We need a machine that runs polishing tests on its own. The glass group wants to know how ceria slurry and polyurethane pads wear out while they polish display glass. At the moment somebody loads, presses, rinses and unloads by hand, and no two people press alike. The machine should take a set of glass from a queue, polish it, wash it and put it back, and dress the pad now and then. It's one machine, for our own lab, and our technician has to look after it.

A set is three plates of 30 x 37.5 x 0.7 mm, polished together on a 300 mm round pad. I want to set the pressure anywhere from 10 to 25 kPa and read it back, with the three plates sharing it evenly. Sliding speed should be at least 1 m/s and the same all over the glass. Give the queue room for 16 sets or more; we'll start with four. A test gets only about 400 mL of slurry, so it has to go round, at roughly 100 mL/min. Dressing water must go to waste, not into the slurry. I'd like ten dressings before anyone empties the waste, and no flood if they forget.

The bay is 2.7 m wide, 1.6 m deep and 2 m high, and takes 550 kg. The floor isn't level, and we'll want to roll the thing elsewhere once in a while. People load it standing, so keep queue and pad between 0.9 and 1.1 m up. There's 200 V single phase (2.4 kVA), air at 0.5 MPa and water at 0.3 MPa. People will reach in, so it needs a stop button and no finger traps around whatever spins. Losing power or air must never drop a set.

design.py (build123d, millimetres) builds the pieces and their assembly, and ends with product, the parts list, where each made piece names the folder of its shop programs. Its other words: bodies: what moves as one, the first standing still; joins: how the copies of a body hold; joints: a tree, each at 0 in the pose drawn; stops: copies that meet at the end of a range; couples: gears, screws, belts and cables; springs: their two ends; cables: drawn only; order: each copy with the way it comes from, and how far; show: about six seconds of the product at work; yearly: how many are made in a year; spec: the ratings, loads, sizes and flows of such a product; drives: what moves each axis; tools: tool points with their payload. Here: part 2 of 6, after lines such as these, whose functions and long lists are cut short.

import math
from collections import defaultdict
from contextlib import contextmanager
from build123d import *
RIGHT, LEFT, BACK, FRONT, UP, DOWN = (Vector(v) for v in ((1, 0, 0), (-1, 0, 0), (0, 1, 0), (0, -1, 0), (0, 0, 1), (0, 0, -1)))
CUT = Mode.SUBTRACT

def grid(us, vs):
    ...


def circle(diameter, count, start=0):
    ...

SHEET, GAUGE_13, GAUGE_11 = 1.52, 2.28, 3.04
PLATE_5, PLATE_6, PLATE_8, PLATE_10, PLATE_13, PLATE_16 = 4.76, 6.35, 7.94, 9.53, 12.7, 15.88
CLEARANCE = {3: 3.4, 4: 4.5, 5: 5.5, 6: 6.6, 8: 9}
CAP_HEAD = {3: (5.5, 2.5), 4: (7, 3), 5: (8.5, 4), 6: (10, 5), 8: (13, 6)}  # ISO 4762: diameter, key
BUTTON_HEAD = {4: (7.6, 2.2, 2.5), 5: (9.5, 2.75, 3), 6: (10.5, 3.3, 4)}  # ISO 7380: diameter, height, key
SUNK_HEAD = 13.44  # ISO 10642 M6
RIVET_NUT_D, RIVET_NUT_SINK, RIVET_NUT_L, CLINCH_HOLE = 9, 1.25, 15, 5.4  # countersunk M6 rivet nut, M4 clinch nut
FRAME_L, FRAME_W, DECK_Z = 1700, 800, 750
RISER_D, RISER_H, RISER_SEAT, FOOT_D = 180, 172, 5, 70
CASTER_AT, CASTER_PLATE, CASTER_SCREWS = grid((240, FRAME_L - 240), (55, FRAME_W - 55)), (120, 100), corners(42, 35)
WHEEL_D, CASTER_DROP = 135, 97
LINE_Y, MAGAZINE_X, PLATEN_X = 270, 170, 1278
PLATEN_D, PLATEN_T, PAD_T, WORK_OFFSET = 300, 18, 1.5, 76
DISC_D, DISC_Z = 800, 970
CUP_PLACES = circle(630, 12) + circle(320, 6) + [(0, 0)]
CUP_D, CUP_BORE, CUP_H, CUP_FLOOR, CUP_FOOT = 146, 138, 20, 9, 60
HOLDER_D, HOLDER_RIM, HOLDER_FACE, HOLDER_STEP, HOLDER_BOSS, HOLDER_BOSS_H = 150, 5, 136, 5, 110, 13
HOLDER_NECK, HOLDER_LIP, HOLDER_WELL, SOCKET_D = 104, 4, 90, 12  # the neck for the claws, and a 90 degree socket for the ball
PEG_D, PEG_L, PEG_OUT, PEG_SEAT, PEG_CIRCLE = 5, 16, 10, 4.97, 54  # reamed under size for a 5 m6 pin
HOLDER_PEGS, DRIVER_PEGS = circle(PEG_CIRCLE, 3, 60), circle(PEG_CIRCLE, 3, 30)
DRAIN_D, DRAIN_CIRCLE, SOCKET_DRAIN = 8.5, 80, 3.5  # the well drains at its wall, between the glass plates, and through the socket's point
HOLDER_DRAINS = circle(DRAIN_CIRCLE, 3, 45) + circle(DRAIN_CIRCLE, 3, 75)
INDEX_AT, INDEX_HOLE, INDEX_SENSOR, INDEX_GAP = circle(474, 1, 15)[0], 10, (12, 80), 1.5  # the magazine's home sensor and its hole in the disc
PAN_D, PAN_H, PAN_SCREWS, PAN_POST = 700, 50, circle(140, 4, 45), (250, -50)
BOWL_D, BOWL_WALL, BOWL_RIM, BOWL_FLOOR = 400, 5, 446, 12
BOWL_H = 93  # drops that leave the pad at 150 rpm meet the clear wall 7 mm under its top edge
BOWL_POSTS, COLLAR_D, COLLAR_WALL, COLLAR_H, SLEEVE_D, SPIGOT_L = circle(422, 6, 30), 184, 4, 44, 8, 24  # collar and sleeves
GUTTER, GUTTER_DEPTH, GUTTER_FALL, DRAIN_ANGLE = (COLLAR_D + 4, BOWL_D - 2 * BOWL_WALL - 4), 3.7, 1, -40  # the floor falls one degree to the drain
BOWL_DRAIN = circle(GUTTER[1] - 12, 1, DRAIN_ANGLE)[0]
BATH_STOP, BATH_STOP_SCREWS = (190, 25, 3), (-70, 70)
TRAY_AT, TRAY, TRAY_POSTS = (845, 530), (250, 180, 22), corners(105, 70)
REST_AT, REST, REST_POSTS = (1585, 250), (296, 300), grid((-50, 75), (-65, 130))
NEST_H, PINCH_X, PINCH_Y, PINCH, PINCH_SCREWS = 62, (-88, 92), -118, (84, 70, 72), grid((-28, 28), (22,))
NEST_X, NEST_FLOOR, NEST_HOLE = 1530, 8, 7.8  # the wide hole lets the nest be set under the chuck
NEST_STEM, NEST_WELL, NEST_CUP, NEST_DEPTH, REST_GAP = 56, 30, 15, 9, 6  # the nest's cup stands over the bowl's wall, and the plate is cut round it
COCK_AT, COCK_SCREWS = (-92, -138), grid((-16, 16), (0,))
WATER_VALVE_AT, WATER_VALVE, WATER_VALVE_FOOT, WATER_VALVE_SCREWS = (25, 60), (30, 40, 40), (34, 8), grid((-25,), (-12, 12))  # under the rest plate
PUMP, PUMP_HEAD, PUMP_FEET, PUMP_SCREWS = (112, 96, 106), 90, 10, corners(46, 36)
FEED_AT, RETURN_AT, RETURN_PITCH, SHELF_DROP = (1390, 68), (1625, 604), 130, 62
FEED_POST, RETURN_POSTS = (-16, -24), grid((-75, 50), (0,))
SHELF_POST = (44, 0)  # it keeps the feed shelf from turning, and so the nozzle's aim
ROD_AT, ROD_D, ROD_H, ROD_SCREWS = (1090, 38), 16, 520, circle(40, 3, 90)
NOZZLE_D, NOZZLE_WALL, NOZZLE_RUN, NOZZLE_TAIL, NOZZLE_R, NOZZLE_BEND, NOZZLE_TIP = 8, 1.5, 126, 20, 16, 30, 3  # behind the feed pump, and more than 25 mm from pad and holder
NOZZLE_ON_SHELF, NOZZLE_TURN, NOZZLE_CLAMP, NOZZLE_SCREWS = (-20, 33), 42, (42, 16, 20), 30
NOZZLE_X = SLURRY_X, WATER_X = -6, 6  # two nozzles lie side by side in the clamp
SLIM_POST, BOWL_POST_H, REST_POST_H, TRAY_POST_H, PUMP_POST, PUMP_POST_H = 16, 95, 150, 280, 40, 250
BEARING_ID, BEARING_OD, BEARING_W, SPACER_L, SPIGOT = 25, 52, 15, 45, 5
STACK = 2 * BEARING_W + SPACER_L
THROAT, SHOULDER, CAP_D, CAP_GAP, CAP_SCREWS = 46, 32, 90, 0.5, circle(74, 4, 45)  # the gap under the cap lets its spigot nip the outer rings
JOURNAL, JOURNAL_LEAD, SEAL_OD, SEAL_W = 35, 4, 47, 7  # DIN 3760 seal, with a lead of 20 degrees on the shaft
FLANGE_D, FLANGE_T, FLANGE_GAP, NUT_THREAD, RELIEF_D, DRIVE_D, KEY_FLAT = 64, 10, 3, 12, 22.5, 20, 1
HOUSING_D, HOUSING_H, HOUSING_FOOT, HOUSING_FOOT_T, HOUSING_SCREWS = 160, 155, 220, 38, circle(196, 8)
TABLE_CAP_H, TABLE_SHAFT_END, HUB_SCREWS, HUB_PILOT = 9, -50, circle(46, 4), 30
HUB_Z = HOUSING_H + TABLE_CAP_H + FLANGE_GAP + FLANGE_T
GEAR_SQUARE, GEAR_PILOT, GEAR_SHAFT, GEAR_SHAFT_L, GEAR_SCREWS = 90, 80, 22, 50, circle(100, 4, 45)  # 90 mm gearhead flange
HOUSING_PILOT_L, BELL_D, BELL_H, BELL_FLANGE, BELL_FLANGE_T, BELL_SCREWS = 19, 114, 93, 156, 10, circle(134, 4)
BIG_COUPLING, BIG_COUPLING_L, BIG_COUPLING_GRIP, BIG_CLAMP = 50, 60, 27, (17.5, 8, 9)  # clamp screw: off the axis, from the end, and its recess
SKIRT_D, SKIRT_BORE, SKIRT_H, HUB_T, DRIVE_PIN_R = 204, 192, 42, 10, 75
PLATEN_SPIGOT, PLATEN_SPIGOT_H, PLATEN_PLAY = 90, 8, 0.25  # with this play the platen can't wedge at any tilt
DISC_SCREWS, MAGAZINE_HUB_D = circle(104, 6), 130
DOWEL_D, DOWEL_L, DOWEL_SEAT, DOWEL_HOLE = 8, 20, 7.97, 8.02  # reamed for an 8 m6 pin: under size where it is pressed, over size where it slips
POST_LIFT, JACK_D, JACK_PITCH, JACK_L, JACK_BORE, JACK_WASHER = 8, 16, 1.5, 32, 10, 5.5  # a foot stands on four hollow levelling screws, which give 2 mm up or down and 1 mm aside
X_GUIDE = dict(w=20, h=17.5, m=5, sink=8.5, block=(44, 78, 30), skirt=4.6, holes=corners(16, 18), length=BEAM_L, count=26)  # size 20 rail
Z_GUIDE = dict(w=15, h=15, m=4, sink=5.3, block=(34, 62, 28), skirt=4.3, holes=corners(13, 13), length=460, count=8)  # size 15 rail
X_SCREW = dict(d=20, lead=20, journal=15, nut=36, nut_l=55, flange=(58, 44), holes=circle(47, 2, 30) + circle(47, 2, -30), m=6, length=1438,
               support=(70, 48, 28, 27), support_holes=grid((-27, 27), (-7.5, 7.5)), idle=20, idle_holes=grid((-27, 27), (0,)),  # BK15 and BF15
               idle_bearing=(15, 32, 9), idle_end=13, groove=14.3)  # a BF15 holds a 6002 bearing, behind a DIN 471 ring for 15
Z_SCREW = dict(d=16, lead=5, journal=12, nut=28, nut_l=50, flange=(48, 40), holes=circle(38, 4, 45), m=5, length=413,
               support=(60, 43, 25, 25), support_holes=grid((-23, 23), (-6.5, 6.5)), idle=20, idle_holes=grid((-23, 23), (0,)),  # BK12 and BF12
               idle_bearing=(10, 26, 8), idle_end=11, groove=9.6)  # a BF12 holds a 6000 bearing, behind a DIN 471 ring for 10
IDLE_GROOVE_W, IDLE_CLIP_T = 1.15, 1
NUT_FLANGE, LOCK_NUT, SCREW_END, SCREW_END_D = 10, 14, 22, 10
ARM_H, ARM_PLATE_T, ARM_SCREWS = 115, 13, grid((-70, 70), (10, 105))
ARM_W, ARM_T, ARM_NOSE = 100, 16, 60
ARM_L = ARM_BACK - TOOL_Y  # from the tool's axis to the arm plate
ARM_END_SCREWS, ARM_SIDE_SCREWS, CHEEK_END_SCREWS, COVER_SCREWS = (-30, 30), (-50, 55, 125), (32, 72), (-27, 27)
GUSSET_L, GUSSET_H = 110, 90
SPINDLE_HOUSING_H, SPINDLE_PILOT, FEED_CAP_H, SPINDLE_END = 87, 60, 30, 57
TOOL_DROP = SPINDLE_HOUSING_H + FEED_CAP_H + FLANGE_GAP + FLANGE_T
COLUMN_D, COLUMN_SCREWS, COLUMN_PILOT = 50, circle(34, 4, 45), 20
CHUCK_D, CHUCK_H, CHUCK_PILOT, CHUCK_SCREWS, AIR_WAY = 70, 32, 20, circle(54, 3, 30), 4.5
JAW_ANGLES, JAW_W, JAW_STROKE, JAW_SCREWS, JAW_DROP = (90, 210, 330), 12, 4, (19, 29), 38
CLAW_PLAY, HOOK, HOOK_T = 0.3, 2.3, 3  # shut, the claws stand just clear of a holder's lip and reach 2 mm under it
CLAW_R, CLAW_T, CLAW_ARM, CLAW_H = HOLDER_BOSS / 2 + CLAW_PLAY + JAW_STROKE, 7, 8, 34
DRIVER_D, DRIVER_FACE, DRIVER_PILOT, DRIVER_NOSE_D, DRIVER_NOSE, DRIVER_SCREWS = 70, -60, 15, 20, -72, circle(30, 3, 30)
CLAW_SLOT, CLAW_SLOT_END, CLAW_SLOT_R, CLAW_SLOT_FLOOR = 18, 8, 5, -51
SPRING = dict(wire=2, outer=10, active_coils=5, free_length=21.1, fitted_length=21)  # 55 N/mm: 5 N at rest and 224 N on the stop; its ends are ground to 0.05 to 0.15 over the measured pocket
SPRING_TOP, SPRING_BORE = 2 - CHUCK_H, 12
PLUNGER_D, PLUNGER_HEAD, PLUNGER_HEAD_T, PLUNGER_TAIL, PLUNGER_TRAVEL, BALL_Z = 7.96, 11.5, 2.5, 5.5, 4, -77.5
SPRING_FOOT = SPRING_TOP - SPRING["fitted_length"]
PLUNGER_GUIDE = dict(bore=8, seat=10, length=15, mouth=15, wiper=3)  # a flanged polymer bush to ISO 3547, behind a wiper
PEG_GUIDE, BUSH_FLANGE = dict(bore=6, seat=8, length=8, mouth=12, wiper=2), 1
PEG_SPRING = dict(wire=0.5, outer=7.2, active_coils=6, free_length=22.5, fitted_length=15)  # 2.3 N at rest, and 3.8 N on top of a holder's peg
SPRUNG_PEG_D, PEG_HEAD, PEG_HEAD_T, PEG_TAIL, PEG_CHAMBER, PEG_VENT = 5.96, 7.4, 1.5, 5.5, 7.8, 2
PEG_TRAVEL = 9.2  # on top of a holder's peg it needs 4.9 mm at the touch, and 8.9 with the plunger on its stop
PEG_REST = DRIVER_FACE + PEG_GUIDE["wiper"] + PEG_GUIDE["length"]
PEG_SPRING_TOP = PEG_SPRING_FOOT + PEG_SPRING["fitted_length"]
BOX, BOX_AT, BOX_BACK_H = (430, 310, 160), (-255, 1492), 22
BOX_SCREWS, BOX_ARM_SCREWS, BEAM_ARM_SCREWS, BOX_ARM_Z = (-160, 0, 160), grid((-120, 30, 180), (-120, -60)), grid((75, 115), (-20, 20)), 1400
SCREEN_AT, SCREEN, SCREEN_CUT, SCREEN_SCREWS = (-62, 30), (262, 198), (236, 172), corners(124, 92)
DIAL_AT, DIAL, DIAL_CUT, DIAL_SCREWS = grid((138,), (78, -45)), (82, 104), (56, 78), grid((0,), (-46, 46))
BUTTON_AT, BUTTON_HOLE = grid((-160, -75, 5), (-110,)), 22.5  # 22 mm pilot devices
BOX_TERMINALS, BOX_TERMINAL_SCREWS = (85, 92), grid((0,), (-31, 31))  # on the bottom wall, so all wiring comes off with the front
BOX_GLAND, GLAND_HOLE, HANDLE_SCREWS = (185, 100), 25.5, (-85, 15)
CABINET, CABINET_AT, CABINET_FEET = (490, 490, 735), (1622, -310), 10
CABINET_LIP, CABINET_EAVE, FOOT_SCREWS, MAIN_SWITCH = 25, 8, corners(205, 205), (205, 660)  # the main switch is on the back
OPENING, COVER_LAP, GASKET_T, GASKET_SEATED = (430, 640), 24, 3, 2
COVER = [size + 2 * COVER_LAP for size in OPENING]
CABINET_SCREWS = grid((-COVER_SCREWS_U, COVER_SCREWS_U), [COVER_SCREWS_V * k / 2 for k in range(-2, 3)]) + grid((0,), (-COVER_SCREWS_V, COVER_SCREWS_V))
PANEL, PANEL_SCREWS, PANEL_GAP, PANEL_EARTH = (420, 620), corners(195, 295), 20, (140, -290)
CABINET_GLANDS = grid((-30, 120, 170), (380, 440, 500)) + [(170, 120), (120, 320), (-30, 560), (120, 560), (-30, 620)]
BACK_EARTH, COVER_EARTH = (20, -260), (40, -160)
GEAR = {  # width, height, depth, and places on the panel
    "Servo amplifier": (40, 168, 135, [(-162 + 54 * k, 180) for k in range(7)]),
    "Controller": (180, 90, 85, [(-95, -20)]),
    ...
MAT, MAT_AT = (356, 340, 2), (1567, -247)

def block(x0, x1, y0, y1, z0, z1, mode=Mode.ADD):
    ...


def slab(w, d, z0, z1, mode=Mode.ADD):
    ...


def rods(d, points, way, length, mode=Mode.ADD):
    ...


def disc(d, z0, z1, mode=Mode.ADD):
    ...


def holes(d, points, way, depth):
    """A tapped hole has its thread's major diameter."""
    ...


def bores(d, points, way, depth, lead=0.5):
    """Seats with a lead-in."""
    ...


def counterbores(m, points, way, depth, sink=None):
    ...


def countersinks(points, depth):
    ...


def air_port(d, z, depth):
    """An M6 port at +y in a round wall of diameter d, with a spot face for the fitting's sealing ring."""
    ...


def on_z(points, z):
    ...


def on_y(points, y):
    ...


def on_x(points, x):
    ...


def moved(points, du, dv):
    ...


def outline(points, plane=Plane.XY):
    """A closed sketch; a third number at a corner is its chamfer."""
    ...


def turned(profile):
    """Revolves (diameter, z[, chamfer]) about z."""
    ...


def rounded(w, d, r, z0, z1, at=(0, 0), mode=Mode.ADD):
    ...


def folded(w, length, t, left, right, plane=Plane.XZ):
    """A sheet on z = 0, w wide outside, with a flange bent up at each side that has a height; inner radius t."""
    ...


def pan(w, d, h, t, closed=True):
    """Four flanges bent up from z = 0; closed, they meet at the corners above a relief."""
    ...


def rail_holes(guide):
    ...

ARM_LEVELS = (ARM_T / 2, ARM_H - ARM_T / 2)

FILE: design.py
def make_arm_cheek():
    with BuildPart() as p:
        block(-PLATE_10 / 2, PLATE_10 / 2, -ARM_NOSE, ARM_L, 0, ARM_H)
        holes(CLEARANCE[5], on_x(grid(ARM_SIDE_SCREWS, ARM_LEVELS), -PLATE_10 / 2), RIGHT, PLATE_10)
        holes(5, on_y(grid((0,), CHEEK_END_SCREWS), ARM_L), FRONT, 13)
    return p.part


def make_gusset():
    with BuildPart() as p:
        nose = ARM_L - GUSSET_L
        extrude(outline([(nose, 0), (ARM_L, 0), (ARM_L, GUSSET_H), (ARM_L - 25, GUSSET_H), (nose, ARM_T + 4)], Plane.YZ), PLATE_10 / 2, both=True)
        holes(CLEARANCE[5], on_x(grid(ARM_SIDE_SCREWS[1:], ARM_LEVELS[:1]), -PLATE_10 / 2), RIGHT, PLATE_10)
        holes(5, on_y(grid((0,), CHEEK_END_SCREWS), ARM_L), FRONT, 13)
    return p.part


def make_arm_cover():
    with BuildPart() as p:
        rounded(ARM_W + 2 * PLATE_10, ARM_H, 2, 0, GAUGE_13, (0, ARM_H / 2))
        holes(CLEARANCE[4], on_z(grid(COVER_SCREWS, ARM_LEVELS), 0), UP, GAUGE_13)
    return p.part


COLUMN_PORT_Z = 28


def make_gripper_column():
    """Its origin is the chuck's seat. Air enters at the side and leaves through the pilot."""
    with BuildPart() as p:
        turned([(0, -3), (CHUCK_PILOT - 0.03, -3, 0.5), (CHUCK_PILOT - 0.03, 0), (CHUCK_D, 0, 0.5), (CHUCK_D, 19, 1), (COLUMN_D, 19), (COLUMN_D, TOOL_DROP, 0.5),
                (COLUMN_PILOT - 0.03, TOOL_DROP), (COLUMN_PILOT - 0.03, TOOL_DROP + 5, 0.5), (0, TOOL_DROP + 5)])
        holes(AIR_WAY, [(0, 0, -3)], UP, COLUMN_PORT_Z + 6)
        air_port(COLUMN_D, COLUMN_PORT_Z, COLUMN_D / 2)
        holes(5, on_z(CHUCK_SCREWS, 0), UP, 13)
        holes(5, on_z(COLUMN_SCREWS, TOOL_DROP), DOWN, 14)
    return p.part


def make_claw():
    """Its origin lies on the chuck's axis, level with the open jaw's face. A holder hangs on its hook, and is free of it on the pad."""
    with BuildPart() as p:
        block(JAW_SCREWS[0] - 6, CLAW_R + CLAW_T, -JAW_W / 2, JAW_W / 2, -CLAW_ARM, 0)
        block(CLAW_R, CLAW_R + CLAW_T, -JAW_W / 2, JAW_W / 2, -CLAW_H, 0)
        block(CLAW_R - HOOK, CLAW_R, -JAW_W / 2, JAW_W / 2, -CLAW_H, HOOK_T - CLAW_H)
        holes(CLEARANCE[4], on_z(grid(JAW_SCREWS, (0,)), 0), DOWN, CLAW_ARM)
    return p.part


def guide_seat(guide, points, depth):
    """The seats of a bush and of its wiper, entered from below."""
    holes(guide["seat"], points, UP, depth)
    bores(guide["mouth"], points, UP, guide["wiper"] + BUSH_FLANGE, 0.3)


def make_driver():
    """z = 0 is the chuck's seat. It is piloted on the chuck's face, and slotted for the claws; it guides the plunger and the three sprung pegs."""
    top, pilot = SPRING_TOP - 0.2, DRIVER_PILOT - FIT
    with BuildPart() as p:
        turned([(0, DRIVER_NOSE), (DRIVER_NOSE_D, DRIVER_NOSE, 0.5), (DRIVER_NOSE_D, DRIVER_FACE), (DRIVER_D, DRIVER_FACE, 0.5), (DRIVER_D, -CHUCK_H, 0.5),
                (pilot, -CHUCK_H), (pilot, top, 0.5), (0, top)])
        with BuildSketch(Plane.XY.offset(CLAW_SLOT_FLOOR)):
            with PolarLocations(CLAW_SLOT_END + DRIVER_D / 2, len(JAW_ANGLES), JAW_ANGLES[0]):
                RectangleRounded(DRIVER_D, CLAW_SLOT, CLAW_SLOT_R)
        extrude(amount=-CLAW_SLOT_FLOOR, mode=CUT)
        guide_seat(PLUNGER_GUIDE, [(0, 0, DRIVER_NOSE)], top - DRIVER_NOSE)
        disc(SPRING_BORE, SPRING_FOOT - PLUNGER_HEAD_T, top, CUT)
        guide_seat(PEG_GUIDE, on_z(DRIVER_PEGS, DRIVER_FACE), PEG_REST + 1 - DRIVER_FACE)
        holes(PEG_CHAMBER, on_z(DRIVER_PEGS, DRIVER_FACE), UP, PEG_SPRING_TOP - DRIVER_FACE)
        holes(PEG_VENT, on_z(DRIVER_PEGS, -CHUCK_H), DOWN, -CHUCK_H - PEG_SPRING_TOP)
        holes(CLEARANCE[5], on_z(DRIVER_SCREWS, DRIVER_FACE), UP, -CHUCK_H - DRIVER_FACE)
    return p.part


def make_sprung_peg():
    """z = 0 is where its head rests on the bush. If its flat end lands on a holder's peg it gives way, and drops in beside it as the spindle turns."""
    tip, end = DRIVER_NOSE - PEG_REST, PEG_SPRING_TOP - PEG_TRAVEL - PEG_REST
    with BuildPart() as p:
        turned([(0, tip), (SPRUNG_PEG_D, tip, 0.5), (SPRUNG_PEG_D, 0), (PEG_HEAD, 0), (PEG_HEAD, PEG_HEAD_T), (PEG_TAIL, PEG_HEAD_T), (PEG_TAIL, end, 0.5), (0, end)])
    return p.part


def make_plunger():
    """z = 0 is the middle of its ball end, about which a holder tilts. Its tail stops on the chuck before the spring is solid."""
    r, seat, end = PLUNGER_D / 2, SPRING_FOOT - BALL_Z, SPRING_TOP - PLUNGER_TRAVEL - BALL_Z
    head, tail, neck = PLUNGER_HEAD / 2, PLUNGER_TAIL / 2, seat - PLUNGER_HEAD_T
    with BuildPart() as p:
        with BuildSketch(Plane.XZ):
            with BuildLine():
                CenterArc((0, 0), r, -90, 90)
                Polyline((r, 0), (r, neck), (head, neck), (head, seat), (tail, seat), (tail, end - 0.5), (tail - 0.5, end), (0, end), (0, -r))
            make_face()
        revolve(axis=Axis.Z)
    return p.part


def coil(spring):
    return ring(spring["outer"] - 2 * spring["wire"], spring["outer"], spring["fitted_length"])


def make_load_spring():
    return coil(SPRING)


def make_peg_spring():
    return coil(PEG_SPRING)


# ======================================================== Spindles. Each is drawn with its flange up; the head's hangs the other way round.

SEAT, WAIST, FIT = BEARING_ID + 0.01, BEARING_ID - 0.1, 0.03  # k5 in a 7205, relieved between the two; play of a pilot, taken off the shaft


def make_table_housing():
    """Its pilot goes through the deck and centres the bell housing."""
    floor = HOUSING_H - SPIGOT - STACK
    with BuildPart() as p:
        turned([(THROAT, -HOUSING_PILOT_L, 1), (GEAR_PILOT - FIT, -HOUSING_PILOT_L, 1), (GEAR_PILOT - FIT, 0), (HOUSING_FOOT, 0, 1), (HOUSING_FOOT, HOUSING_FOOT_T, 1),
                (HOUSING_D, HOUSING_FOOT_T), (HOUSING_D, HOUSING_H, 1), (BEARING_OD, HOUSING_H, 1), (BEARING_OD, floor), (THROAT, floor)])
        holes(CLEARANCE[8], on_z(HOUSING_SCREWS, 0), UP, HOUSING_FOOT_T)
        holes(5, on_z(CAP_SCREWS + PAN_SCREWS, HOUSING_H), DOWN, 15)
    return p.part


def make_spindle_housing():
    floor = SPINDLE_HOUSING_H - SPIGOT - STACK
    with BuildPart() as p:
        turned([(THROAT, -4, 0.5), (SPINDLE_PILOT - FIT, -4, 0.5), (SPINDLE_PILOT - FIT, 0), (CAP_D, 0, 0.5), (CAP_D, SPINDLE_HOUSING_H, 0.5),
                (BEARING_OD, SPINDLE_HOUSING_H, 1), (BEARING_OD, floor), (THROAT, floor)])
        holes(5, on_z(CAP_SCREWS, SPINDLE_HOUSING_H), DOWN, 15)
        holes(6, on_z(CAP_SCREWS, 0), UP, 15)
    return p.part


def bearing_cap(h, shoulder):
    """Its spigot clamps the outer rings, and its flange stays clear of the housing. shoulder: the height on which the outer lip seal stops."""
    turned([(THROAT - 4, -SPIGOT), (BEARING_OD - FIT, -SPIGOT, 0.5), (BEARING_OD - FIT, CAP_GAP), (CAP_D, CAP_GAP, 0.5), (CAP_D, h, 0.5), (THROAT - 4, h)])
    bores(SEAL_OD, [(0, 0, h)], DOWN, h - shoulder)
    counterbores(5, on_z(CAP_SCREWS, h), DOWN, h, CAP_SINK)


CAP_SINK, FEED_WEB, CLIP_GROOVE, CLIP_W, CLIP_T = 5.2, (10, 19), 49.5, 1.85, 1.75  # the groove of a DIN 472 ring for 47
FEED_PORT_Z, FEED_SEALS = sum(FEED_WEB) / 2, (FEED_WEB[0] - SEAL_W, FEED_WEB[1])
FEED_GROOVES = (FEED_SEALS[0] - CLIP_W, FEED_SEALS[1] + SEAL_W)


def make_table_cap():
    with BuildPart() as p:
        bearing_cap(TABLE_CAP_H, TABLE_CAP_H - SEAL_W)
    return p.part


def make_feed_cap():
    """Air enters through the web between two greased seals, each between its own shoulder and a circlip.
    It only opens the chuck, at rest, so the seals run without pressure."""
    with BuildPart() as p:
        bearing_cap(FEED_CAP_H, FEED_WEB[1])
        bores(SEAL_OD, [(0, 0, -SPIGOT)], UP, FEED_WEB[0] + SPIGOT)
        for z in FEED_GROOVES:
            disc(CLIP_GROOVE, z, z + CLIP_W, CUT)
        air_port(CAP_D, FEED_PORT_Z, CAP_D / 2)
    return p.part


def shaft(cap_h, end, pilot):
    """z = 0 is the housing's face under the cap. The lock nut runs on an M25 x 1.5 thread below the bearings; the seals' journal is hardened."""
    top, seat = cap_h + FLANGE_GAP + FLANGE_T, -SPIGOT - STACK
    turned([(0, end), (DRIVE_D, end, 1), (DRIVE_D, end + 34), (RELIEF_D, end + 34, 0.5), (RELIEF_D, seat - NUT_THREAD), (BEARING_ID, seat - NUT_THREAD + 1.25), (BEARING_ID, seat - 1),
            (RELIEF_D, seat - 1), (RELIEF_D, seat + 2), (SEAT, seat + 2), (SEAT, seat + BEARING_W), (WAIST, seat + BEARING_W), (WAIST, -SPIGOT - BEARING_W), (SEAT, -SPIGOT - BEARING_W),
            (SEAT, -SPIGOT), (SHOULDER, -SPIGOT), (JOURNAL, JOURNAL_LEAD - SPIGOT), (JOURNAL, top - FLANGE_T), (FLANGE_D, top - FLANGE_T, 0.5), (FLANGE_D, top, 0.5),
            (pilot - FIT, top), (pilot - FIT, top + 3, 0.5), (0, top + 3)])
    block(DRIVE_D / 2 - KEY_FLAT, DRIVE_D, -DRIVE_D, DRIVE_D, end, end + 26, CUT)  # flat for the coupling's set screw
    return top


def make_table_shaft():
    with BuildPart() as p:
        top = shaft(TABLE_CAP_H, TABLE_SHAFT_END - HOUSING_H, HUB_PILOT)
        holes(6, on_z(HUB_SCREWS, top), DOWN, FLANGE_T)
    return p.part


def make_spindle_shaft():
    with BuildPart() as p:
        top = shaft(FEED_CAP_H, -SPINDLE_HOUSING_H - SPINDLE_END, CHUCK_PILOT)
        holes(5, on_z([(-u, v) for u, v in CHUCK_SCREWS], top), DOWN, FLANGE_T)
        holes(AIR_WAY, [(0, 0, top + 3)], DOWN, top + 6 - FEED_PORT_Z)
        bores(3.5, [(0, JOURNAL / 2, FEED_PORT_Z)], FRONT, JOURNAL / 2)  # sunk, so that it can't cut a seal's lip
    return p.part


def make_outer_spacer():
    """Its rib keeps it round the inner spacer until the housing takes it. Both are ground to length together, which keeps the pair's preload."""
    rib = (SPACER_L / 2 - 3, SPACER_L / 2 + 3)
    with BuildPart() as p:
        turned([(THROAT - 1, 0, 0.3), (BEARING_OD - 0.2, 0, 0.5), (BEARING_OD - 0.2, SPACER_L, 0.5), (THROAT - 1, SPACER_L, 0.3),
                (THROAT - 1, rib[1]), (SHOULDER + 1, rib[1], 1), (SHOULDER + 1, rib[0], 1), (THROAT - 1, rib[0])])
    return p.part


def make_inner_spacer():
    with BuildPart() as p:
        turned([(BEARING_ID + 0.2, 0, 0.5), (SHOULDER, 0, 0.3), (SHOULDER, SPACER_L, 0.3), (BEARING_ID + 0.2, SPACER_L, 0.5)])
    return p.part


def make_bell_housing():
    """z = 0 is the gearhead's face. One bore takes its pilot and that of the table housing; a key reaches the coupling's clamp through the wall."""
    offset, from_end, key_hole = BIG_CLAMP
    clamp_z = BELL_H + PLATE_13 + TABLE_SHAFT_END + BIG_COUPLING_GRIP - BIG_COUPLING_L + from_end
    with BuildPart() as p:
        turned([(GEAR_PILOT, 0, 1), (BELL_D, 0, 1), (BELL_D, BELL_H - BELL_FLANGE_T), (BELL_FLANGE, BELL_H - BELL_FLANGE_T, 1), (BELL_FLANGE, BELL_H, 1), (GEAR_PILOT, BELL_H, 1)])
        holes(6, on_z(GEAR_SCREWS, 0), UP, 16)
        holes(CLEARANCE[8], on_z(BELL_SCREWS, BELL_H), DOWN, BELL_FLANGE_T)
        holes(key_hole, [(-offset, -BELL_D / 2, clamp_z)], BACK, BELL_D / 2)
    return p.part


def post(d, h, m):
    turned([(0, 0), (d, 0, 0.5), (d, h, 0.5), (0, h)])
    holes(m, [(0, 0, 0)], UP, 3 * m)
    holes(m, [(0, 0, h)], DOWN, 3 * m)


def make_shelf_post():
    with BuildPart() as p:
        post(SLIM_POST, PUMP_POST_H, 6)
    return p.part


def make_short_post():
    with BuildPart() as p:
        post(SLIM_POST, BOWL_POST_H, 6)
    return p.part


def make_rest_post():
    with BuildPart() as p:
        post(SLIM_POST, REST_POST_H, 6)
    return p.part


def make_pan_post():
    with BuildPart() as p:
        post(SLIM_POST, HOUSING_H, 6)
    return p.part


def make_tray_post():
    with BuildPart() as p:
        post(SLIM_POST, TRAY_POST_H, 6)
    return p.part


def make_pump_post():
    with BuildPart() as p:
        post(PUMP_POST, PUMP_POST_H, 8)
    return p.part


# ======================================================== Platen and bowl

def make_platen_hub():
    """Its skirt throws the slurry outside the bowl's collar."""
    spigot, top = PLATEN_SPIGOT - PLATEN_PLAY, HUB_T + PLATEN_SPIGOT_H
    with BuildPart() as p:
        turned([(HUB_PILOT, 0, 0.5), (SKIRT_BORE, 0), (SKIRT_BORE, -SKIRT_H, 0.5), (SKIRT_D, -SKIRT_H, 0.5), (SKIRT_D, HUB_T, 1), (spigot, HUB_T), (spigot, top, 2), (HUB_PILOT, top, 0.5)])
        counterbores(6, on_z(HUB_SCREWS, top), DOWN, top, 7)
        holes(DOWEL_SEAT, [(DRIVE_PIN_R, 0, HUB_T)], DOWN, HUB_T)
    return p.part


def make_platen():
    """Both faces are ground. A dimple in its rim marks the side of the drive pin."""
    depth = PLATEN_SPIGOT_H + 1
    with BuildPart() as p:
        turned([(0, depth), (PLATEN_SPIGOT, depth), (PLATEN_SPIGOT, 0, 1), (PLATEN_D, 0, 1), (PLATEN_D, PLATEN_T, 0.5), (0, PLATEN_T)])
        holes(8.5, [(DRIVE_PIN_R, 0, 0)], UP, depth)
        holes(3.5, [(PLATEN_D / 2, 0, PLATEN_T / 2)], LEFT, 1)
    return p.part


def make_pad():
    with BuildPart() as p:
        disc(PLATEN_D - 1, 0, PAD_T)
    return p.part


GUTTER_FLOOR = Plane(Pos(0, 0, BOWL_FLOOR - GUTTER_DEPTH) * Rot(0, 0, DRAIN_ANGLE) * Rot(0, GUTTER_FALL, 0))


def make_bowl_floor():
    """The pumps draw it dry at its lowest point; with the platen lifted off, it is rinsed and wiped where it stands."""
    with BuildPart() as p:
        disc(BOWL_RIM, 0, BOWL_FLOOR)
        with BuildSketch(GUTTER_FLOOR):
            Circle(GUTTER[1] / 2)
            Circle(GUTTER[0] / 2, mode=CUT)
        extrude(amount=BOWL_FLOOR, mode=CUT)
        disc(COLLAR_D - 2 * COLLAR_WALL, 0, BOWL_FLOOR, CUT)
        holes(SLEEVE_D + 0.5, on_z(BOWL_POSTS, 0), UP, BOWL_FLOOR)
        holes(9, on_z([BOWL_DRAIN], 0), UP, BOWL_FLOOR)
    return p.part


def make_bowl_wall():
    with BuildPart() as p:
        disc(BOWL_D, 0, BOWL_H)
        disc(BOWL_D - 2 * BOWL_WALL, 0, BOWL_H, CUT)
    return p.part


def make_bowl_collar():
    with BuildPart() as p:
        disc(COLLAR_D, 0, COLLAR_H)
        disc(COLLAR_D - 2 * COLLAR_WALL, 0, COLLAR_H, CUT)
    return p.part


def make_drain_spigot():
    """Cemented under the bowl, for a hose of 6.4 mm bore."""
    with BuildPart() as p:
        turned([(5.2, -SPIGOT_L), (8, -SPIGOT_L, 0.7), (8, -7), (12, -5), (26, -5), (26, 0), (5.2, 0)])
    return p.part


# ======================================================== Magazine

MAGAZINE_HUB_H = DISC_Z - DECK_Z - HUB_Z


def make_magazine_hub():
    h = MAGAZINE_HUB_H
    with BuildPart() as p:
        turned([(HUB_PILOT, 0, 0.5), (MAGAZINE_HUB_D, 0, 1), (MAGAZINE_HUB_D, h, 1), (CUP_FOOT + 0.2, h), (CUP_FOOT + 0.2, h + 2.5, 0.5), (HUB_PILOT, h + 2.5, 0.5)])
        counterbores(6, on_z(HUB_SCREWS, h + 2.5), DOWN, h + 2.5, h + 2.5 - 21)
        holes(6, on_z(DISC_SCREWS, h), DOWN, 17)
    return p.part


def make_magazine_disc():
    with BuildPart() as p:
        disc(DISC_D, 0, PLATE_8)
        holes(CUP_FOOT + 0.5, on_z(CUP_PLACES, 0), UP, PLATE_8)
        holes(INDEX_HOLE, on_z([INDEX_AT], 0), UP, PLATE_8)
        countersinks(on_z(DISC_SCREWS, PLATE_8), PLATE_8)
    return p.part


def make_cup():
    with BuildPart() as p:
        turned([(0, -5), (CUP_FOOT, -5, 1), (CUP_FOOT, 0), (CUP_D, 0, 1), (CUP_D, CUP_H, 0.5), (CUP_BORE, CUP_H, 1), (CUP_BORE, CUP_FLOOR, 4), (0, CUP_FLOOR)])
    return p.part


def make_holder():
    """z = 0 is the underside of the rim, which lies on a cup. The claws hook under the boss's lip; the face for the glass is ground.
    Its well runs empty over the bath in about two seconds."""
    top = HOLDER_RIM + HOLDER_BOSS_H
    with BuildPart() as p:
        turned([(0, -HOLDER_STEP), (HOLDER_FACE, -HOLDER_STEP, 1.5), (HOLDER_FACE, 0), (HOLDER_D, 0, 0.5), (HOLDER_D, HOLDER_RIM, 1), (HOLDER_NECK, HOLDER_RIM),
                (HOLDER_NECK, top - HOLDER_LIP), (HOLDER_BOSS, top - HOLDER_LIP), (HOLDER_BOSS, top, 1), (HOLDER_WELL, top, 0.5), (HOLDER_WELL, HOLDER_RIM),
                (SOCKET_D, HOLDER_RIM), (0, HOLDER_RIM - SOCKET_D / 2)])
        holes(PEG_SEAT, on_z(HOLDER_PEGS, HOLDER_RIM), DOWN, PEG_L - PEG_OUT + 1)
        holes(DRAIN_D, on_z(HOLDER_DRAINS, HOLDER_RIM), DOWN, HOLDER_RIM + HOLDER_STEP)
        disc(SOCKET_DRAIN, -HOLDER_STEP, HOLDER_RIM, CUT)
    return p.part


def make_abrasive_disc():
    """Once stuck on, it is pierced through the dresser's drains."""
    with BuildPart() as p:
        disc(125, 0, 0.5)
        holes(DRAIN_D, on_z(HOLDER_DRAINS, 0), UP, 0.5)
        disc(SOCKET_DRAIN, 0, 0.5, CUT)
    return p.part


def make_pan_floor():
    with BuildPart() as p:
        disc(PAN_D, 0, SHEET)
        disc(CAP_D + 2, 0, SHEET, CUT)
        holes(CLEARANCE[5], on_z(PAN_SCREWS, 0), UP, SHEET)
        holes(CLEARANCE[6], on_z([PAN_POST], 0), UP, SHEET)
        holes(INDEX_SENSOR[0] + 0.5, on_z([INDEX_AT], 0), UP, SHEET)
    return p.part


PAN_WALL_D, SEAM_GAP = PAN_D - 8, 0.5


def make_pan_wall():
    """Rolled from strip; the seam is welded."""
    with BuildPart() as p:
        disc(PAN_WALL_D, 0, PAN_H)
        disc(PAN_WALL_D - 2 * SHEET, 0, PAN_H, CUT)
        block(-SEAM_GAP / 2, SEAM_GAP / 2, 0, PAN_WALL_D, 0, PAN_H, CUT)
    return p.part

# ======================================================== Fittings on the deck

def make_bath_stop():
    length, leg, t = BATH_STOP
    with BuildPart() as p:
        block(-length / 2, length / 2, 0, leg, 0, t)
        block(-length / 2, length / 2, 0, t, 0, leg)
        holes(CLEARANCE[5], on_z(grid(BATH_STOP_SCREWS, (14,)), 0), UP, t)
    return p.part


def make_drip_tray():
    # Its corners are welded tight after bending; they are drawn open
    with BuildPart() as p:
        pan(*TRAY, SHEET)
        holes(CLEARANCE[6], on_z(TRAY_POSTS, 0), UP, SHEET)
    return p.part


NEST_ON_REST = (NEST_X - REST_AT[0], LINE_Y - REST_AT[1])
PINCH_HOLES = [q for x in PINCH_X for q in moved(PINCH_SCREWS, x, PINCH_Y)]


def make_rest_plate():
    with BuildPart() as p:
        with BuildSketch() as plate:
            Rectangle(*REST)
            with Locations((PLATEN_X - REST_AT[0], LINE_Y - REST_AT[1])):
                Circle(BOWL_D / 2 + REST_GAP, mode=CUT)
            fillet(plate.vertices(), 10)
        extrude(amount=PLATE_10)
        countersinks(on_z(REST_POSTS, PLATE_10), PLATE_10)
        holes(6, on_z([NEST_ON_REST], 0), UP, PLATE_10)
        holes(CLEARANCE[4], on_z(PINCH_HOLES, 0), UP, PLATE_10)
        holes(4, on_z(moved(COCK_SCREWS, *COCK_AT) + moved(WATER_VALVE_SCREWS, *WATER_VALVE_AT), 0), UP, PLATE_10)
    return p.part


def make_dresser_nest():
    under, floor = NEST_H - NEST_CUP, NEST_H - NEST_DEPTH
    with BuildPart() as p:
        turned([(NEST_HOLE, 0), (NEST_STEM, 0, 1), (NEST_STEM, under), (CUP_D, under, 1), (CUP_D, NEST_H, 0.5), (CUP_BORE, NEST_H, 1.5), (CUP_BORE, floor),
                (NEST_WELL, floor, 0.5), (NEST_WELL, NEST_FLOOR), (NEST_HOLE, NEST_FLOOR)])
    return p.part


SHELF_D, NOZZLE_HOLES = PUMP[1] + 6, moved(circle(NOZZLE_SCREWS, 2, NOZZLE_TURN), *NOZZLE_ON_SHELF)


def pump_shelf(w, pumps, posts):
    """z = 0 is its top; in use the apron hangs down in front."""
    folded(SHELF_D, w, GAUGE_11, SHELF_DROP, 0)
    holes(CLEARANCE[4], on_z([(v, x + u) for x in pumps for u, v in PUMP_SCREWS], 0), UP, GAUGE_11)
    holes(CLEARANCE[8], on_z([(v, u) for u, v in posts], 0), UP, GAUGE_11)


def make_feed_shelf():
    with BuildPart() as p:
        pump_shelf(PUMP[0] + 6, (0,), [FEED_POST])
        holes(CLEARANCE[4], on_z([(v, u) for u, v in NOZZLE_HOLES], 0), UP, GAUGE_11)
        holes(CLEARANCE[6], on_z([SHELF_POST[::-1]], 0), UP, GAUGE_11)
    return p.part


def make_return_shelf():
    """It carries the return pump and the waste pump."""
    with BuildPart() as p:
        pump_shelf(PUMP[0] + RETURN_PITCH + 30, (-RETURN_PITCH / 2, RETURN_PITCH / 2), RETURN_POSTS)
    return p.part


def make_rod_foot():
    with BuildPart() as p:
        turned([(ROD_D + 0.1, 0), (54, 0, 0.5), (54, 6, 1), (28, 6), (28, 28, 1), (ROD_D + 0.1, 28, 0.5)])
        holes(CLEARANCE[5], on_z(ROD_SCREWS, 0), UP, 6)
        holes(5, [(0, -14, 19)], BACK, 14)
    return p.part


def make_stand_rod():
    """A laboratory stand's rod, for hose or probe clamps."""
    with BuildPart() as p:
        disc(ROD_D, 0, ROD_H)
    return p.part


NOZZLE_WAY = BACK.rotate(Axis.X, -NOZZLE_BEND)
NOZZLE_MOUTH = Vector(0, NOZZLE_RUN, -NOZZLE_R) + UP.rotate(Axis.X, -NOZZLE_BEND) * NOZZLE_R + NOZZLE_WAY * NOZZLE_TIP


def make_nozzle_clamp():
    """Its origin lies between the nozzles' axes; its top is screwed under the feed shelf."""
    w, d, h = NOZZLE_CLAMP
    with BuildPart() as p:
        slab(w, d, -h / 2, h / 2)
        bores(NOZZLE_D + 0.1, [(x, d / 2, 0) for x in NOZZLE_X], FRONT, d)
        holes(4, on_z(circle(NOZZLE_SCREWS, 2), h / 2), DOWN, 12)
        holes(5, [(x, 0, -h / 2) for x in NOZZLE_X], UP, h / 2)
    return p.part


def make_nozzle():
    with BuildPart() as p:
        with BuildLine() as path:
            Line((0, -NOZZLE_TAIL, 0), (0, NOZZLE_RUN, 0))
            bend = TangentArc((0, NOZZLE_RUN, 0), NOZZLE_MOUTH - NOZZLE_WAY * NOZZLE_TIP, tangent=BACK)
            Line(bend @ 1, NOZZLE_MOUTH)
        with BuildSketch(Plane.XZ.offset(NOZZLE_TAIL)):
            Circle(NOZZLE_D / 2)
            Circle(NOZZLE_D / 2 - NOZZLE_WALL, mode=CUT)
        sweep(path=path.line)
    return p.part


# ======================================================== Operator box and cabinet

def seen_from_behind(points):
    return [(-u, v) for u, v in points]


def make_box_front():
    """z = 0 is its face, and z runs to the back."""
    w, h, d = BOX
    with BuildPart() as p:
        pan(w, h, d, SHEET)
        for (u, v), (a, b) in [(SCREEN_AT, SCREEN_CUT)] + [(at, DIAL_CUT) for at in DIAL_AT]:
            rounded(a, b, 2, 0, SHEET, (-u, v), CUT)
        fixing = moved(SCREEN_SCREWS, *SCREEN_AT) + [q for at in DIAL_AT for q in moved(DIAL_SCREWS, *at)]
        holes(CLEARANCE[4], on_z(seen_from_behind(fixing), 0), UP, SHEET)
        holes(BUTTON_HOLE, on_z(seen_from_behind(BUTTON_AT), 0), UP, SHEET)
        for way in (FRONT, BACK):
            holes(CLEARANCE[4], on_y(grid(BOX_SCREWS, (d - 14,)), -way.Y * h / 2), way, SHEET)
        holes(GLAND_HOLE, on_y(seen_from_behind([BOX_GLAND]), -h / 2), BACK, SHEET)
        holes(CLEARANCE[4], on_y(seen_from_behind(moved(BOX_TERMINAL_SCREWS, *BOX_TERMINALS)), -h / 2), BACK, SHEET)
        holes(CLEARANCE[4], on_x(grid(HANDLE_SCREWS, (20,)), w / 2), LEFT, SHEET)
    return p.part


BOX_INSIDE = (BOX[0] - 2 * SHEET - 1, BOX[1] - 2 * SHEET)


def make_box_back():
    with BuildPart() as p:
        pan(*BOX_INSIDE, BOX_BACK_H, GAUGE_13, closed=False)
        for way in (FRONT, BACK):
            holes(CLINCH_HOLE, on_y(grid(BOX_SCREWS, (14,)), -way.Y * BOX_INSIDE[1] / 2), way, GAUGE_13)
        holes(CLEARANCE[6], on_z(BOX_ARM_SCREWS, 0), UP, GAUGE_13)
    return p.part


def make_box_arm():
    """Its origin lies over the frame's left face, at the height BOX_ARM_Z."""
    left = BOX_AT[0] + BOX_ARM_SCREWS[0][0] - 20
    with BuildPart() as p:
        extrude(outline([(left, -50), (10, -50), (55, -108), (135, -108), (135, 50), (left, 50)]), PLATE_10, dir=UP)
        holes(6, on_z(moved(BOX_ARM_SCREWS, BOX_AT[0], BOX_AT[1] - BOX_ARM_Z), 0), UP, PLATE_10)
        holes(CLEARANCE[8], on_z(moved(BEAM_ARM_SCREWS, 0, -70), 0), UP, PLATE_10)
    return p.part


def make_cabinet_shell():
    """z = 0 is the outside of the left wall, x runs to the back and y up; the front is its flange."""
    w, d, h = CABINET
    with BuildPart() as p:
        folded(d, h, SHEET, w - SHEET, 0)
        holes(CLEARANCE[6], on_z(PANEL_SCREWS, 0), UP, SHEET)
    return p.part


def make_cabinet_back():
    w, _, h = CABINET
    with BuildPart() as p:
        slab(w - 2 * SHEET, h, 0, SHEET)
        holes(GLAND_HOLE, on_z(moved(CABINET_GLANDS, 0, -h / 2), 0), UP, SHEET)
        holes(BUTTON_HOLE, on_z(moved([MAIN_SWITCH], 0, -h / 2), 0), UP, SHEET)
        holes(CLEARANCE[5], on_z([BACK_EARTH], 0), UP, SHEET)
    return p.part


CABINET_INSIDE = (CABINET[1] - 2 * SHEET, CABINET[0] - 2 * SHEET)


def make_cabinet_pan():
    """The cabinet's floor."""
    # The corner reliefs are filled when it is welded in; they are drawn open
    with BuildPart() as p:
        pan(*CABINET_INSIDE, CABINET_LIP, SHEET, closed=False)
    return p.part


def make_cabinet_top():
    """Seam-welded to the walls all round; its eave sheds a spill clear of the side cover."""
    w, d, _ = CABINET
    with BuildPart() as p:
        rounded(w + CABINET_EAVE, d, 2 * SHEET, 0, GAUGE_13, (CABINET_EAVE / 2, 0))
    return p.part


def make_cabinet_frame():
    """The right wall, round the opening that the gear panel goes through."""
    _, d, h = CABINET
    with BuildPart() as p:
        slab(d, h, 0, SHEET)
        rounded(*OPENING, 5, 0, SHEET, mode=CUT)
        holes(CLINCH_HOLE, on_z(CABINET_SCREWS, 0), UP, SHEET)
    return p.part


def make_cover_gasket():
    """Closed-cell foam, squeezed by a third."""
    with BuildPart() as p:
        rounded(*COVER, 5, 0, GASKET_T)
        rounded(*OPENING, 5, 0, GASKET_T, mode=CUT)
        holes(CLEARANCE[4], on_z(CABINET_SCREWS, 0), UP, GASKET_T)
    return p.part


def make_cabinet_cover():
    """It carries only its earth lead. The cabinet has no vents: its 1.7 m2 of wall give off the gear's 150 W at a rise of 16 K."""
    with BuildPart() as p:
        rounded(*COVER, 5, 0, SHEET)
        holes(CLEARANCE[4], on_z(CABINET_SCREWS, 0), UP, SHEET)
        holes(CLEARANCE[5], on_z([COVER_EARTH], 0), UP, SHEET)
    return p.part


def gear_screws(name):
    _, h, _, spots = GEAR[name]
    return [(u, v + s * (h / 2 + 6)) for u, v in spots for s in (-1, 1)]


def make_gear_panel():
    with BuildPart() as p:
        rounded(*PANEL, 5, 0, PLATE_5)
        holes(CLEARANCE[6], on_z(PANEL_SCREWS, 0), UP, PLATE_5)
        holes(4, on_z([q for name in GEAR for q in gear_screws(name)], 0), UP, PLATE_5)
        holes(5, on_z([PANEL_EARTH], 0), UP, PLATE_5)
    return p.part


def make_spill_mat():
    with BuildPart() as p:
        rounded(*MAT[:2], 5, 0, MAT[2])
    return p.part


# ======================================================== Standard parts

def key_socket(across, top, depth):
    with BuildSketch(Plane.XY.offset(top)) as sketch:
        RegularPolygon(across / 2, 6, major_radius=False)
    extrude(sketch.sketch, -depth, mode=CUT)


def make_cap_screw(m, length):
    d, key = CAP_HEAD[m]
    with BuildPart() as p:
        turned([(0, -length), (m, -length, 0.12 * m), (m, 0), (d, 0), (d, m, 0.1 * m), (0, m)])
        key_socket(key, m, 0.55 * m)
    return p.part


def make_button_screw(m, length):
    d, h, key = BUTTON_HEAD[m]
    with BuildPart() as p:
        turned([(0, -length), (m, -length, 0.12 * m), (m, 0), (d, 0), (d, 0.15 * h), (0.9 * d, 0.4 * h), (1.25 * key, h), (0, h)])
        key_socket(key, h, 0.6 * h)
    return p.part


def make_sunk_screw(m, length):
    with BuildPart() as p:
        turned([(0, -length), (m, -length, 0.6), (m, -(SUNK_HEAD - m) / 2), (SUNK_HEAD, 0), (0, 0)])
        key_socket(4, 0, 2.6)
    return p.part


def make_set_screw(m, length):
    with BuildPart() as p:
        turned([(0, -length), (m, -length, 0.6), (m, 0), (0, 0)])
        key_socket(m / 2, 0, 2)
    return p.part


def make_stud(m, length):
    with BuildPart() as p:
        turned([(0, -length), (m, -length, 0.6), (m, 0), (0, 0)])
    return p.part


def hexagon(across, z0, z1, mode=Mode.ADD):
    with BuildSketch(Plane.XY.offset(z0)) as sketch:
        RegularPolygon(across / 2, 6, major_radius=False)
    extrude(sketch.sketch, z1 - z0, mode=mode)


def nut(across, h, bore):
    with BuildPart() as p:
        hexagon(across, 0, h)
        disc(bore, 0, h, CUT)
    return p.part


def ring(bore, outside, h):
    with BuildPart() as p:
        disc(outside, 0, h)
        disc(bore, 0, h, CUT)
    return p.part


def make_foot_nut():
    return nut(24, 14.8, 16)


def make_washer():
    return ring(6.4, 12, 1.6)


def make_toothed_washer():
    return ring(5.3, 10, 0.6)


def make_wide_washer():
    return ring(6.4, 18, 1.6)


def make_nylon_washer():
    return make_washer()


def make_earth_nut():
    return nut(8, 4.7, 5)


def make_stop_nut():
    with BuildPart() as p:
        hexagon(7, 0, 3.2)
        turned([(0, 3.2), (6.6, 3.2), (5.6, 5), (0, 5)])
        disc(4, 0, 5, CUT)
    return p.part


def make_clinch_nut():
    with BuildPart() as p:
        turned([(4, -0.9), (CLINCH_HOLE, -0.9), (CLINCH_HOLE, 0), (7.9, 0), (7.9, 2), (4, 2)])
    return p.part


def make_rivet_nut():
    # Setting bulges its shank behind the wall; it is drawn straight
    with BuildPart() as p:
        turned([(6, -RIVET_NUT_L), (RIVET_NUT_D, -RIVET_NUT_L, 0.5), (RIVET_NUT_D, -RIVET_NUT_SINK), (RIVET_NUT_D + 2 * RIVET_NUT_SINK, 0), (7, 0), (7, -6), (6, -6)])
    return p.part


def make_o_ring():
    with BuildPart() as p:
        Torus((16 + 1.5) / 2, 1.5 / 2)
    return p.part


def make_circlip():
    # Its eyes for the pliers are left out
    with BuildPart() as p:
        disc(CLIP_GROOVE, 0, CLIP_T)
        disc(41, 0, CLIP_T, CUT)
        block(-5, 5, 0, CLIP_GROOVE, 0, CLIP_T, CUT)
    return p.part


def make_sleeve():
    return ring(6.2, SLEEVE_D, BOWL_FLOOR)


def bush(guide):
    """z = 0 is its flange's outer face. It is 0.04 over its seat."""
    outside, flange = guide["seat"] + 0.04, guide["mouth"] - 0.2
    with BuildPart() as p:
        turned([(guide["bore"], 0), (flange, 0), (flange, BUSH_FLANGE), (outside, BUSH_FLANGE), (outside, guide["length"], 0.3), (guide["bore"], guide["length"])])
    return p.part


def wiper(guide):
    """z = 0 is its outer face. Its rim is 0.2 over its seat, and its two lips, with grease between them, 0.3 under the bush's bore."""
    rim, lip, pocket, h = guide["mouth"] + 0.2, guide["bore"] - 0.3, guide["bore"] + 1.2, guide["wiper"]
    with BuildPart() as p:
        turned([(lip, 0), (rim, 0), (rim, h, 0.3), (pocket, h), (lip, 0.75 * h), (pocket, 0.4 * h)])
    return p.part


def make_plunger_bush():
    return bush(PLUNGER_GUIDE)


def make_plunger_wiper():
    return wiper(PLUNGER_GUIDE)


def make_peg_bush():
    return bush(PEG_GUIDE)


def make_peg_wiper():
    return wiper(PEG_GUIDE)


def make_jack_screw():
    with BuildPart() as p:
        turned([(0, 0), (JACK_D, 0, 0.8), (JACK_D, JACK_L, 0.8), (0, JACK_L)])
        disc(JACK_BORE, 0, JACK_L, CUT)
        for s in (-1, 1):  # flats for a 13 mm spanner
            block(s * 6.5, s * JACK_D, -JACK_D, JACK_D, JACK_L - 6, JACK_L, CUT)
    return p.part


def make_jack_nut():
    with BuildPart() as p:
        turned([(JACK_D, 0), (24, 0), (28, 1.6), (28, 6.4), (24, 8), (JACK_D, 8)])
        hexagon(24, 0, 8, Mode.INTERSECT)
    return p.part


def make_spherical_washer():
    # Its ball washer and cone seat are drawn as one ring
    return ring(8.4, 17, JACK_WASHER)


def make_dowel(length=DOWEL_L):
    with BuildPart() as p:
        turned([(0, 0), (DOWEL_D, 0, 0.8), (DOWEL_D, length, 0.8), (0, length)])
    return p.part


def make_drive_pin():
    return make_dowel(16)


def make_peg():
    with BuildPart() as p:
        turned([(0, 0), (PEG_D, 0, 0.5), (PEG_D, PEG_L, 0.5), (0, PEG_L)])
    return p.part


def make_bearing_inner():
    return ring(BEARING_ID, 33.6, BEARING_W)


def make_bearing_outer():
    with BuildPart() as p:
        turned([(33.7, 0.3), (43.5, 0.3), (43.5, 0), (BEARING_OD, 0, 0.3), (BEARING_OD, BEARING_W, 0.3), (43.5, BEARING_W), (43.5, BEARING_W - 0.3), (33.7, BEARING_W - 0.3)])
    return p.part


def make_lock_nut():
    with BuildPart() as p:
        turned([(BEARING_ID, 0), (32, 0), (38, 2), (38, 8.2), (BEARING_ID, 8.2)])
        with PolarLocations(19, 4):
            Box(4, 5, 17, mode=CUT)
    return p.part


def make_lip_seal():
    """Its rubber rim is 0.25 over its seat, and its lip 0.6 under its shaft."""
    rim, lip = SEAL_OD + 0.25, JOURNAL - 0.6
    with BuildPart() as p:
        turned([(JOURNAL + 3, 0), (rim, 0, 0.5), (rim, SEAL_W, 0.5), (JOURNAL + 3, SEAL_W), (lip, SEAL_W / 2)])
    return p.part


def make_cabinet_foot():
    with BuildPart() as p:
        turned([(0, -CABINET_FEET), (25, -CABINET_FEET), (30, 0), (0, 0)])
    return p.part


# ======================================================== Bought units

FOOT_STEM = (24, 130)


def make_levelling_foot():
    with BuildPart() as p:
        turned([(0, 0), (FOOT_D, 0), (FOOT_D, 7), (28, 20), (16, 20), (16, FOOT_STEM[1], 1), (0, FOOT_STEM[1])])
        hexagon(24, 20, 32)
    return p.part


def make_caster_fork():
    with BuildPart() as p:
        rounded(104, 90, 8, -4, 0)
        holes(CLEARANCE[8], on_z(CASTER_SCREWS, 0), DOWN, 4)
        disc(74, -22, -4)
        for y in (-22, 25.5):
            extrude(outline([(-32, -18), (32, -18), (16, -CASTER_DROP - 14), (-16, -CASTER_DROP - 14)], Plane.XZ.offset(-y)), 3.5, dir=FRONT)
        rods(12, [(0, -30, -CASTER_DROP)], BACK, 60)
        for s in (-1, 1):  # the brake's pedal
            block(10, 84, s * 22, s * 25.5, -46, -38)
        block(52, 84, -25.5, 25.5, -46, -42)
    return p.part


def make_caster_hub():
    with BuildPart() as p:
        turned([(12.1, -21.8), (30, -21.8), (30, -8), (80, -8), (92, -17), (92, 17), (80, 8), (30, 8), (30, 21.8), (12.1, 21.8)])
    return p.part


def make_caster_tyre():
    with BuildPart() as p:
        disc(WHEEL_D, -18, 18)
        fillet(p.edges().filter_by(GeomType.CIRCLE), 11)
        disc(92, -18, 18, CUT)
    return p.part


def rail_section(guide, length, play=0, mode=Mode.ADD):
    w, h = guide["w"] / 2 + play, guide["h"] + play
    side = [(w, 0), (w, 0.35 * h), (w - 2.5, 0.5 * h), (w - 2.5, 0.62 * h), (w, 0.77 * h), (w, h)]
    extrude(outline(side + [(-x, z) for x, z in side[::-1]], Plane.XZ), length / 2, both=True, mode=mode)


def guide_rail(guide):
    with BuildPart() as p:
        rail_section(guide, guide["length"])
        spots = on_z(grid((0,), rail_holes(guide)), guide["h"])
        holes(CLEARANCE[guide["m"]], spots, DOWN, guide["h"])
        holes(2 * guide["m"] - 0.5, spots, DOWN, guide["sink"])
    return p.part


def guide_block(guide):
    w, length, h = guide["block"]
    with BuildPart() as p:
        slab(w, length - 24, guide["skirt"], h)
        slab(w - 1, length, guide["skirt"], h - 1)
        rail_section(guide, length, 0.04, CUT)
        holes(guide["m"], on_z(guide["holes"], h), DOWN, guide["m"] + 1)
    return p.part


def make_x_rail():
    return guide_rail(X_GUIDE)


def make_x_block():
    return guide_block(X_GUIDE)


def make_z_rail():
    return guide_rail(Z_GUIDE)


def make_z_block():
    return guide_block(Z_GUIDE)


def idle_inset(s):
    """The idle bearing lies in the middle of its housing, and is free to slide there."""
    return (s["idle"] - s["idle_bearing"][2]) / 2


def ball_screw(s):
    """z = 0 is the shoulder at the fixed support; the thread runs down from it. Its ends are bought machined for the BK and the BF support."""
    # Its ball groove is drawn as a plain shank
    (bore, _, width), top, shoulder = s["idle_bearing"], s["support"][3] + LOCK_NUT, -s["length"] - idle_inset(s)
    journal, groove, end = bore + 0.01, shoulder - width, shoulder - s["idle_end"]
    with BuildPart() as p:
        turned([(0, end), (journal, end, 0.5), (journal, groove - IDLE_GROOVE_W), (s["groove"], groove - IDLE_GROOVE_W), (s["groove"], groove), (journal, groove), (journal, shoulder),
                (s["d"], shoulder), (s["d"], 0), (s["journal"], 0), (s["journal"], top), (SCREW_END_D, top), (SCREW_END_D, top + SCREW_END, 0.5), (0, top + SCREW_END)])
    return p.part


def ball_nut(s):
    with BuildPart() as p:
        disc(s["flange"][0], 0, NUT_FLANGE)
        slab(s["flange"][0], s["flange"][1], 0, NUT_FLANGE, Mode.INTERSECT)
        disc(s["nut"] - FIT, NUT_FLANGE - s["nut_l"], 0)
        disc(s["d"] + 0.1, NUT_FLANGE - s["nut_l"], NUT_FLANGE, CUT)
        holes(CLEARANCE[s["m"]], on_z(s["holes"], 0), UP, NUT_FLANGE)
    return p.part


def support_block(s, length, pattern):
    """The screw runs along z; the foot faces +y."""
    w, h, centre, _ = s["support"]
    block(-w / 2, w / 2, centre - h + 10, centre, 0, length)
    block(-w / 2 + 13, w / 2 - 13, centre - h, centre, 0, length)
    holes(CLEARANCE[5], on_y(moved(pattern, 0, length / 2), centre), FRONT, h)


def fixed_support(s):
    length = s["support"][3]
    with BuildPart() as p:
        support_block(s, length, s["support_holes"])
        disc(s["journal"] + 9.1, 0, length, CUT)
        disc(s["journal"] + 15.1, 4.95, length - 4.95, CUT)
    return p.part


def fixed_race(s):
    """The turning part of a fixed support: inner rings, collars and lock nut."""
    length = s["support"][3]
    with BuildPart() as p:
        disc(s["journal"] + 9, 0, length)
        disc(s["journal"] + 15, 5, length - 5)
        slab(s["journal"] + 7, s["journal"] + 7, length + 1, length + LOCK_NUT)
        disc(s["journal"] + 6, length, length + 1)
        disc(s["journal"], 0, length + LOCK_NUT, CUT)
    return p.part


def idle_support(s):
    """The housing with its bearing's outer ring."""
    (bore, outside, width), inset = s["idle_bearing"], idle_inset(s)
    with BuildPart() as p:
        support_block(s, s["idle"], s["idle_holes"])
        disc(outside, 0, s["idle"], CUT)
        disc(outside, inset, inset + width)
        disc((bore + outside) / 2 + 0.1, 0, s["idle"], CUT)
    return p.part


def idle_race(s):
    bore, outside, width = s["idle_bearing"]
    return ring(bore, (bore + outside) / 2, width)


def idle_clip(s):
    # Its eyes for the pliers are left out
    with BuildPart() as p:
        disc(s["groove"] + 4, 0, IDLE_CLIP_T)
        disc(s["groove"], 0, IDLE_CLIP_T, CUT)
        block(-1, 1, 0, s["groove"], 0, IDLE_CLIP_T, CUT)
    return p.part


def make_x_screw():
    return ball_screw(X_SCREW)


def make_x_nut():
    return ball_nut(X_SCREW)


def make_x_fixed_support():
    return fixed_support(X_SCREW)


def make_x_fixed_race():
    return fixed_race(X_SCREW)


def make_x_idle_support():
    return idle_support(X_SCREW)


def make_x_idle_race():
    return idle_race(X_SCREW)


def make_x_idle_clip():
    return idle_clip(X_SCREW)


def make_z_screw():
    return ball_screw(Z_SCREW)


def make_z_nut():
    return ball_nut(Z_SCREW)


def make_z_fixed_support():
    return fixed_support(Z_SCREW)


def make_z_fixed_race():
    return fixed_race(Z_SCREW)


def make_z_idle_support():
    return idle_support(Z_SCREW)


def make_z_idle_race():
    return idle_race(Z_SCREW)


def make_z_idle_clip():
    return idle_clip(Z_SCREW)
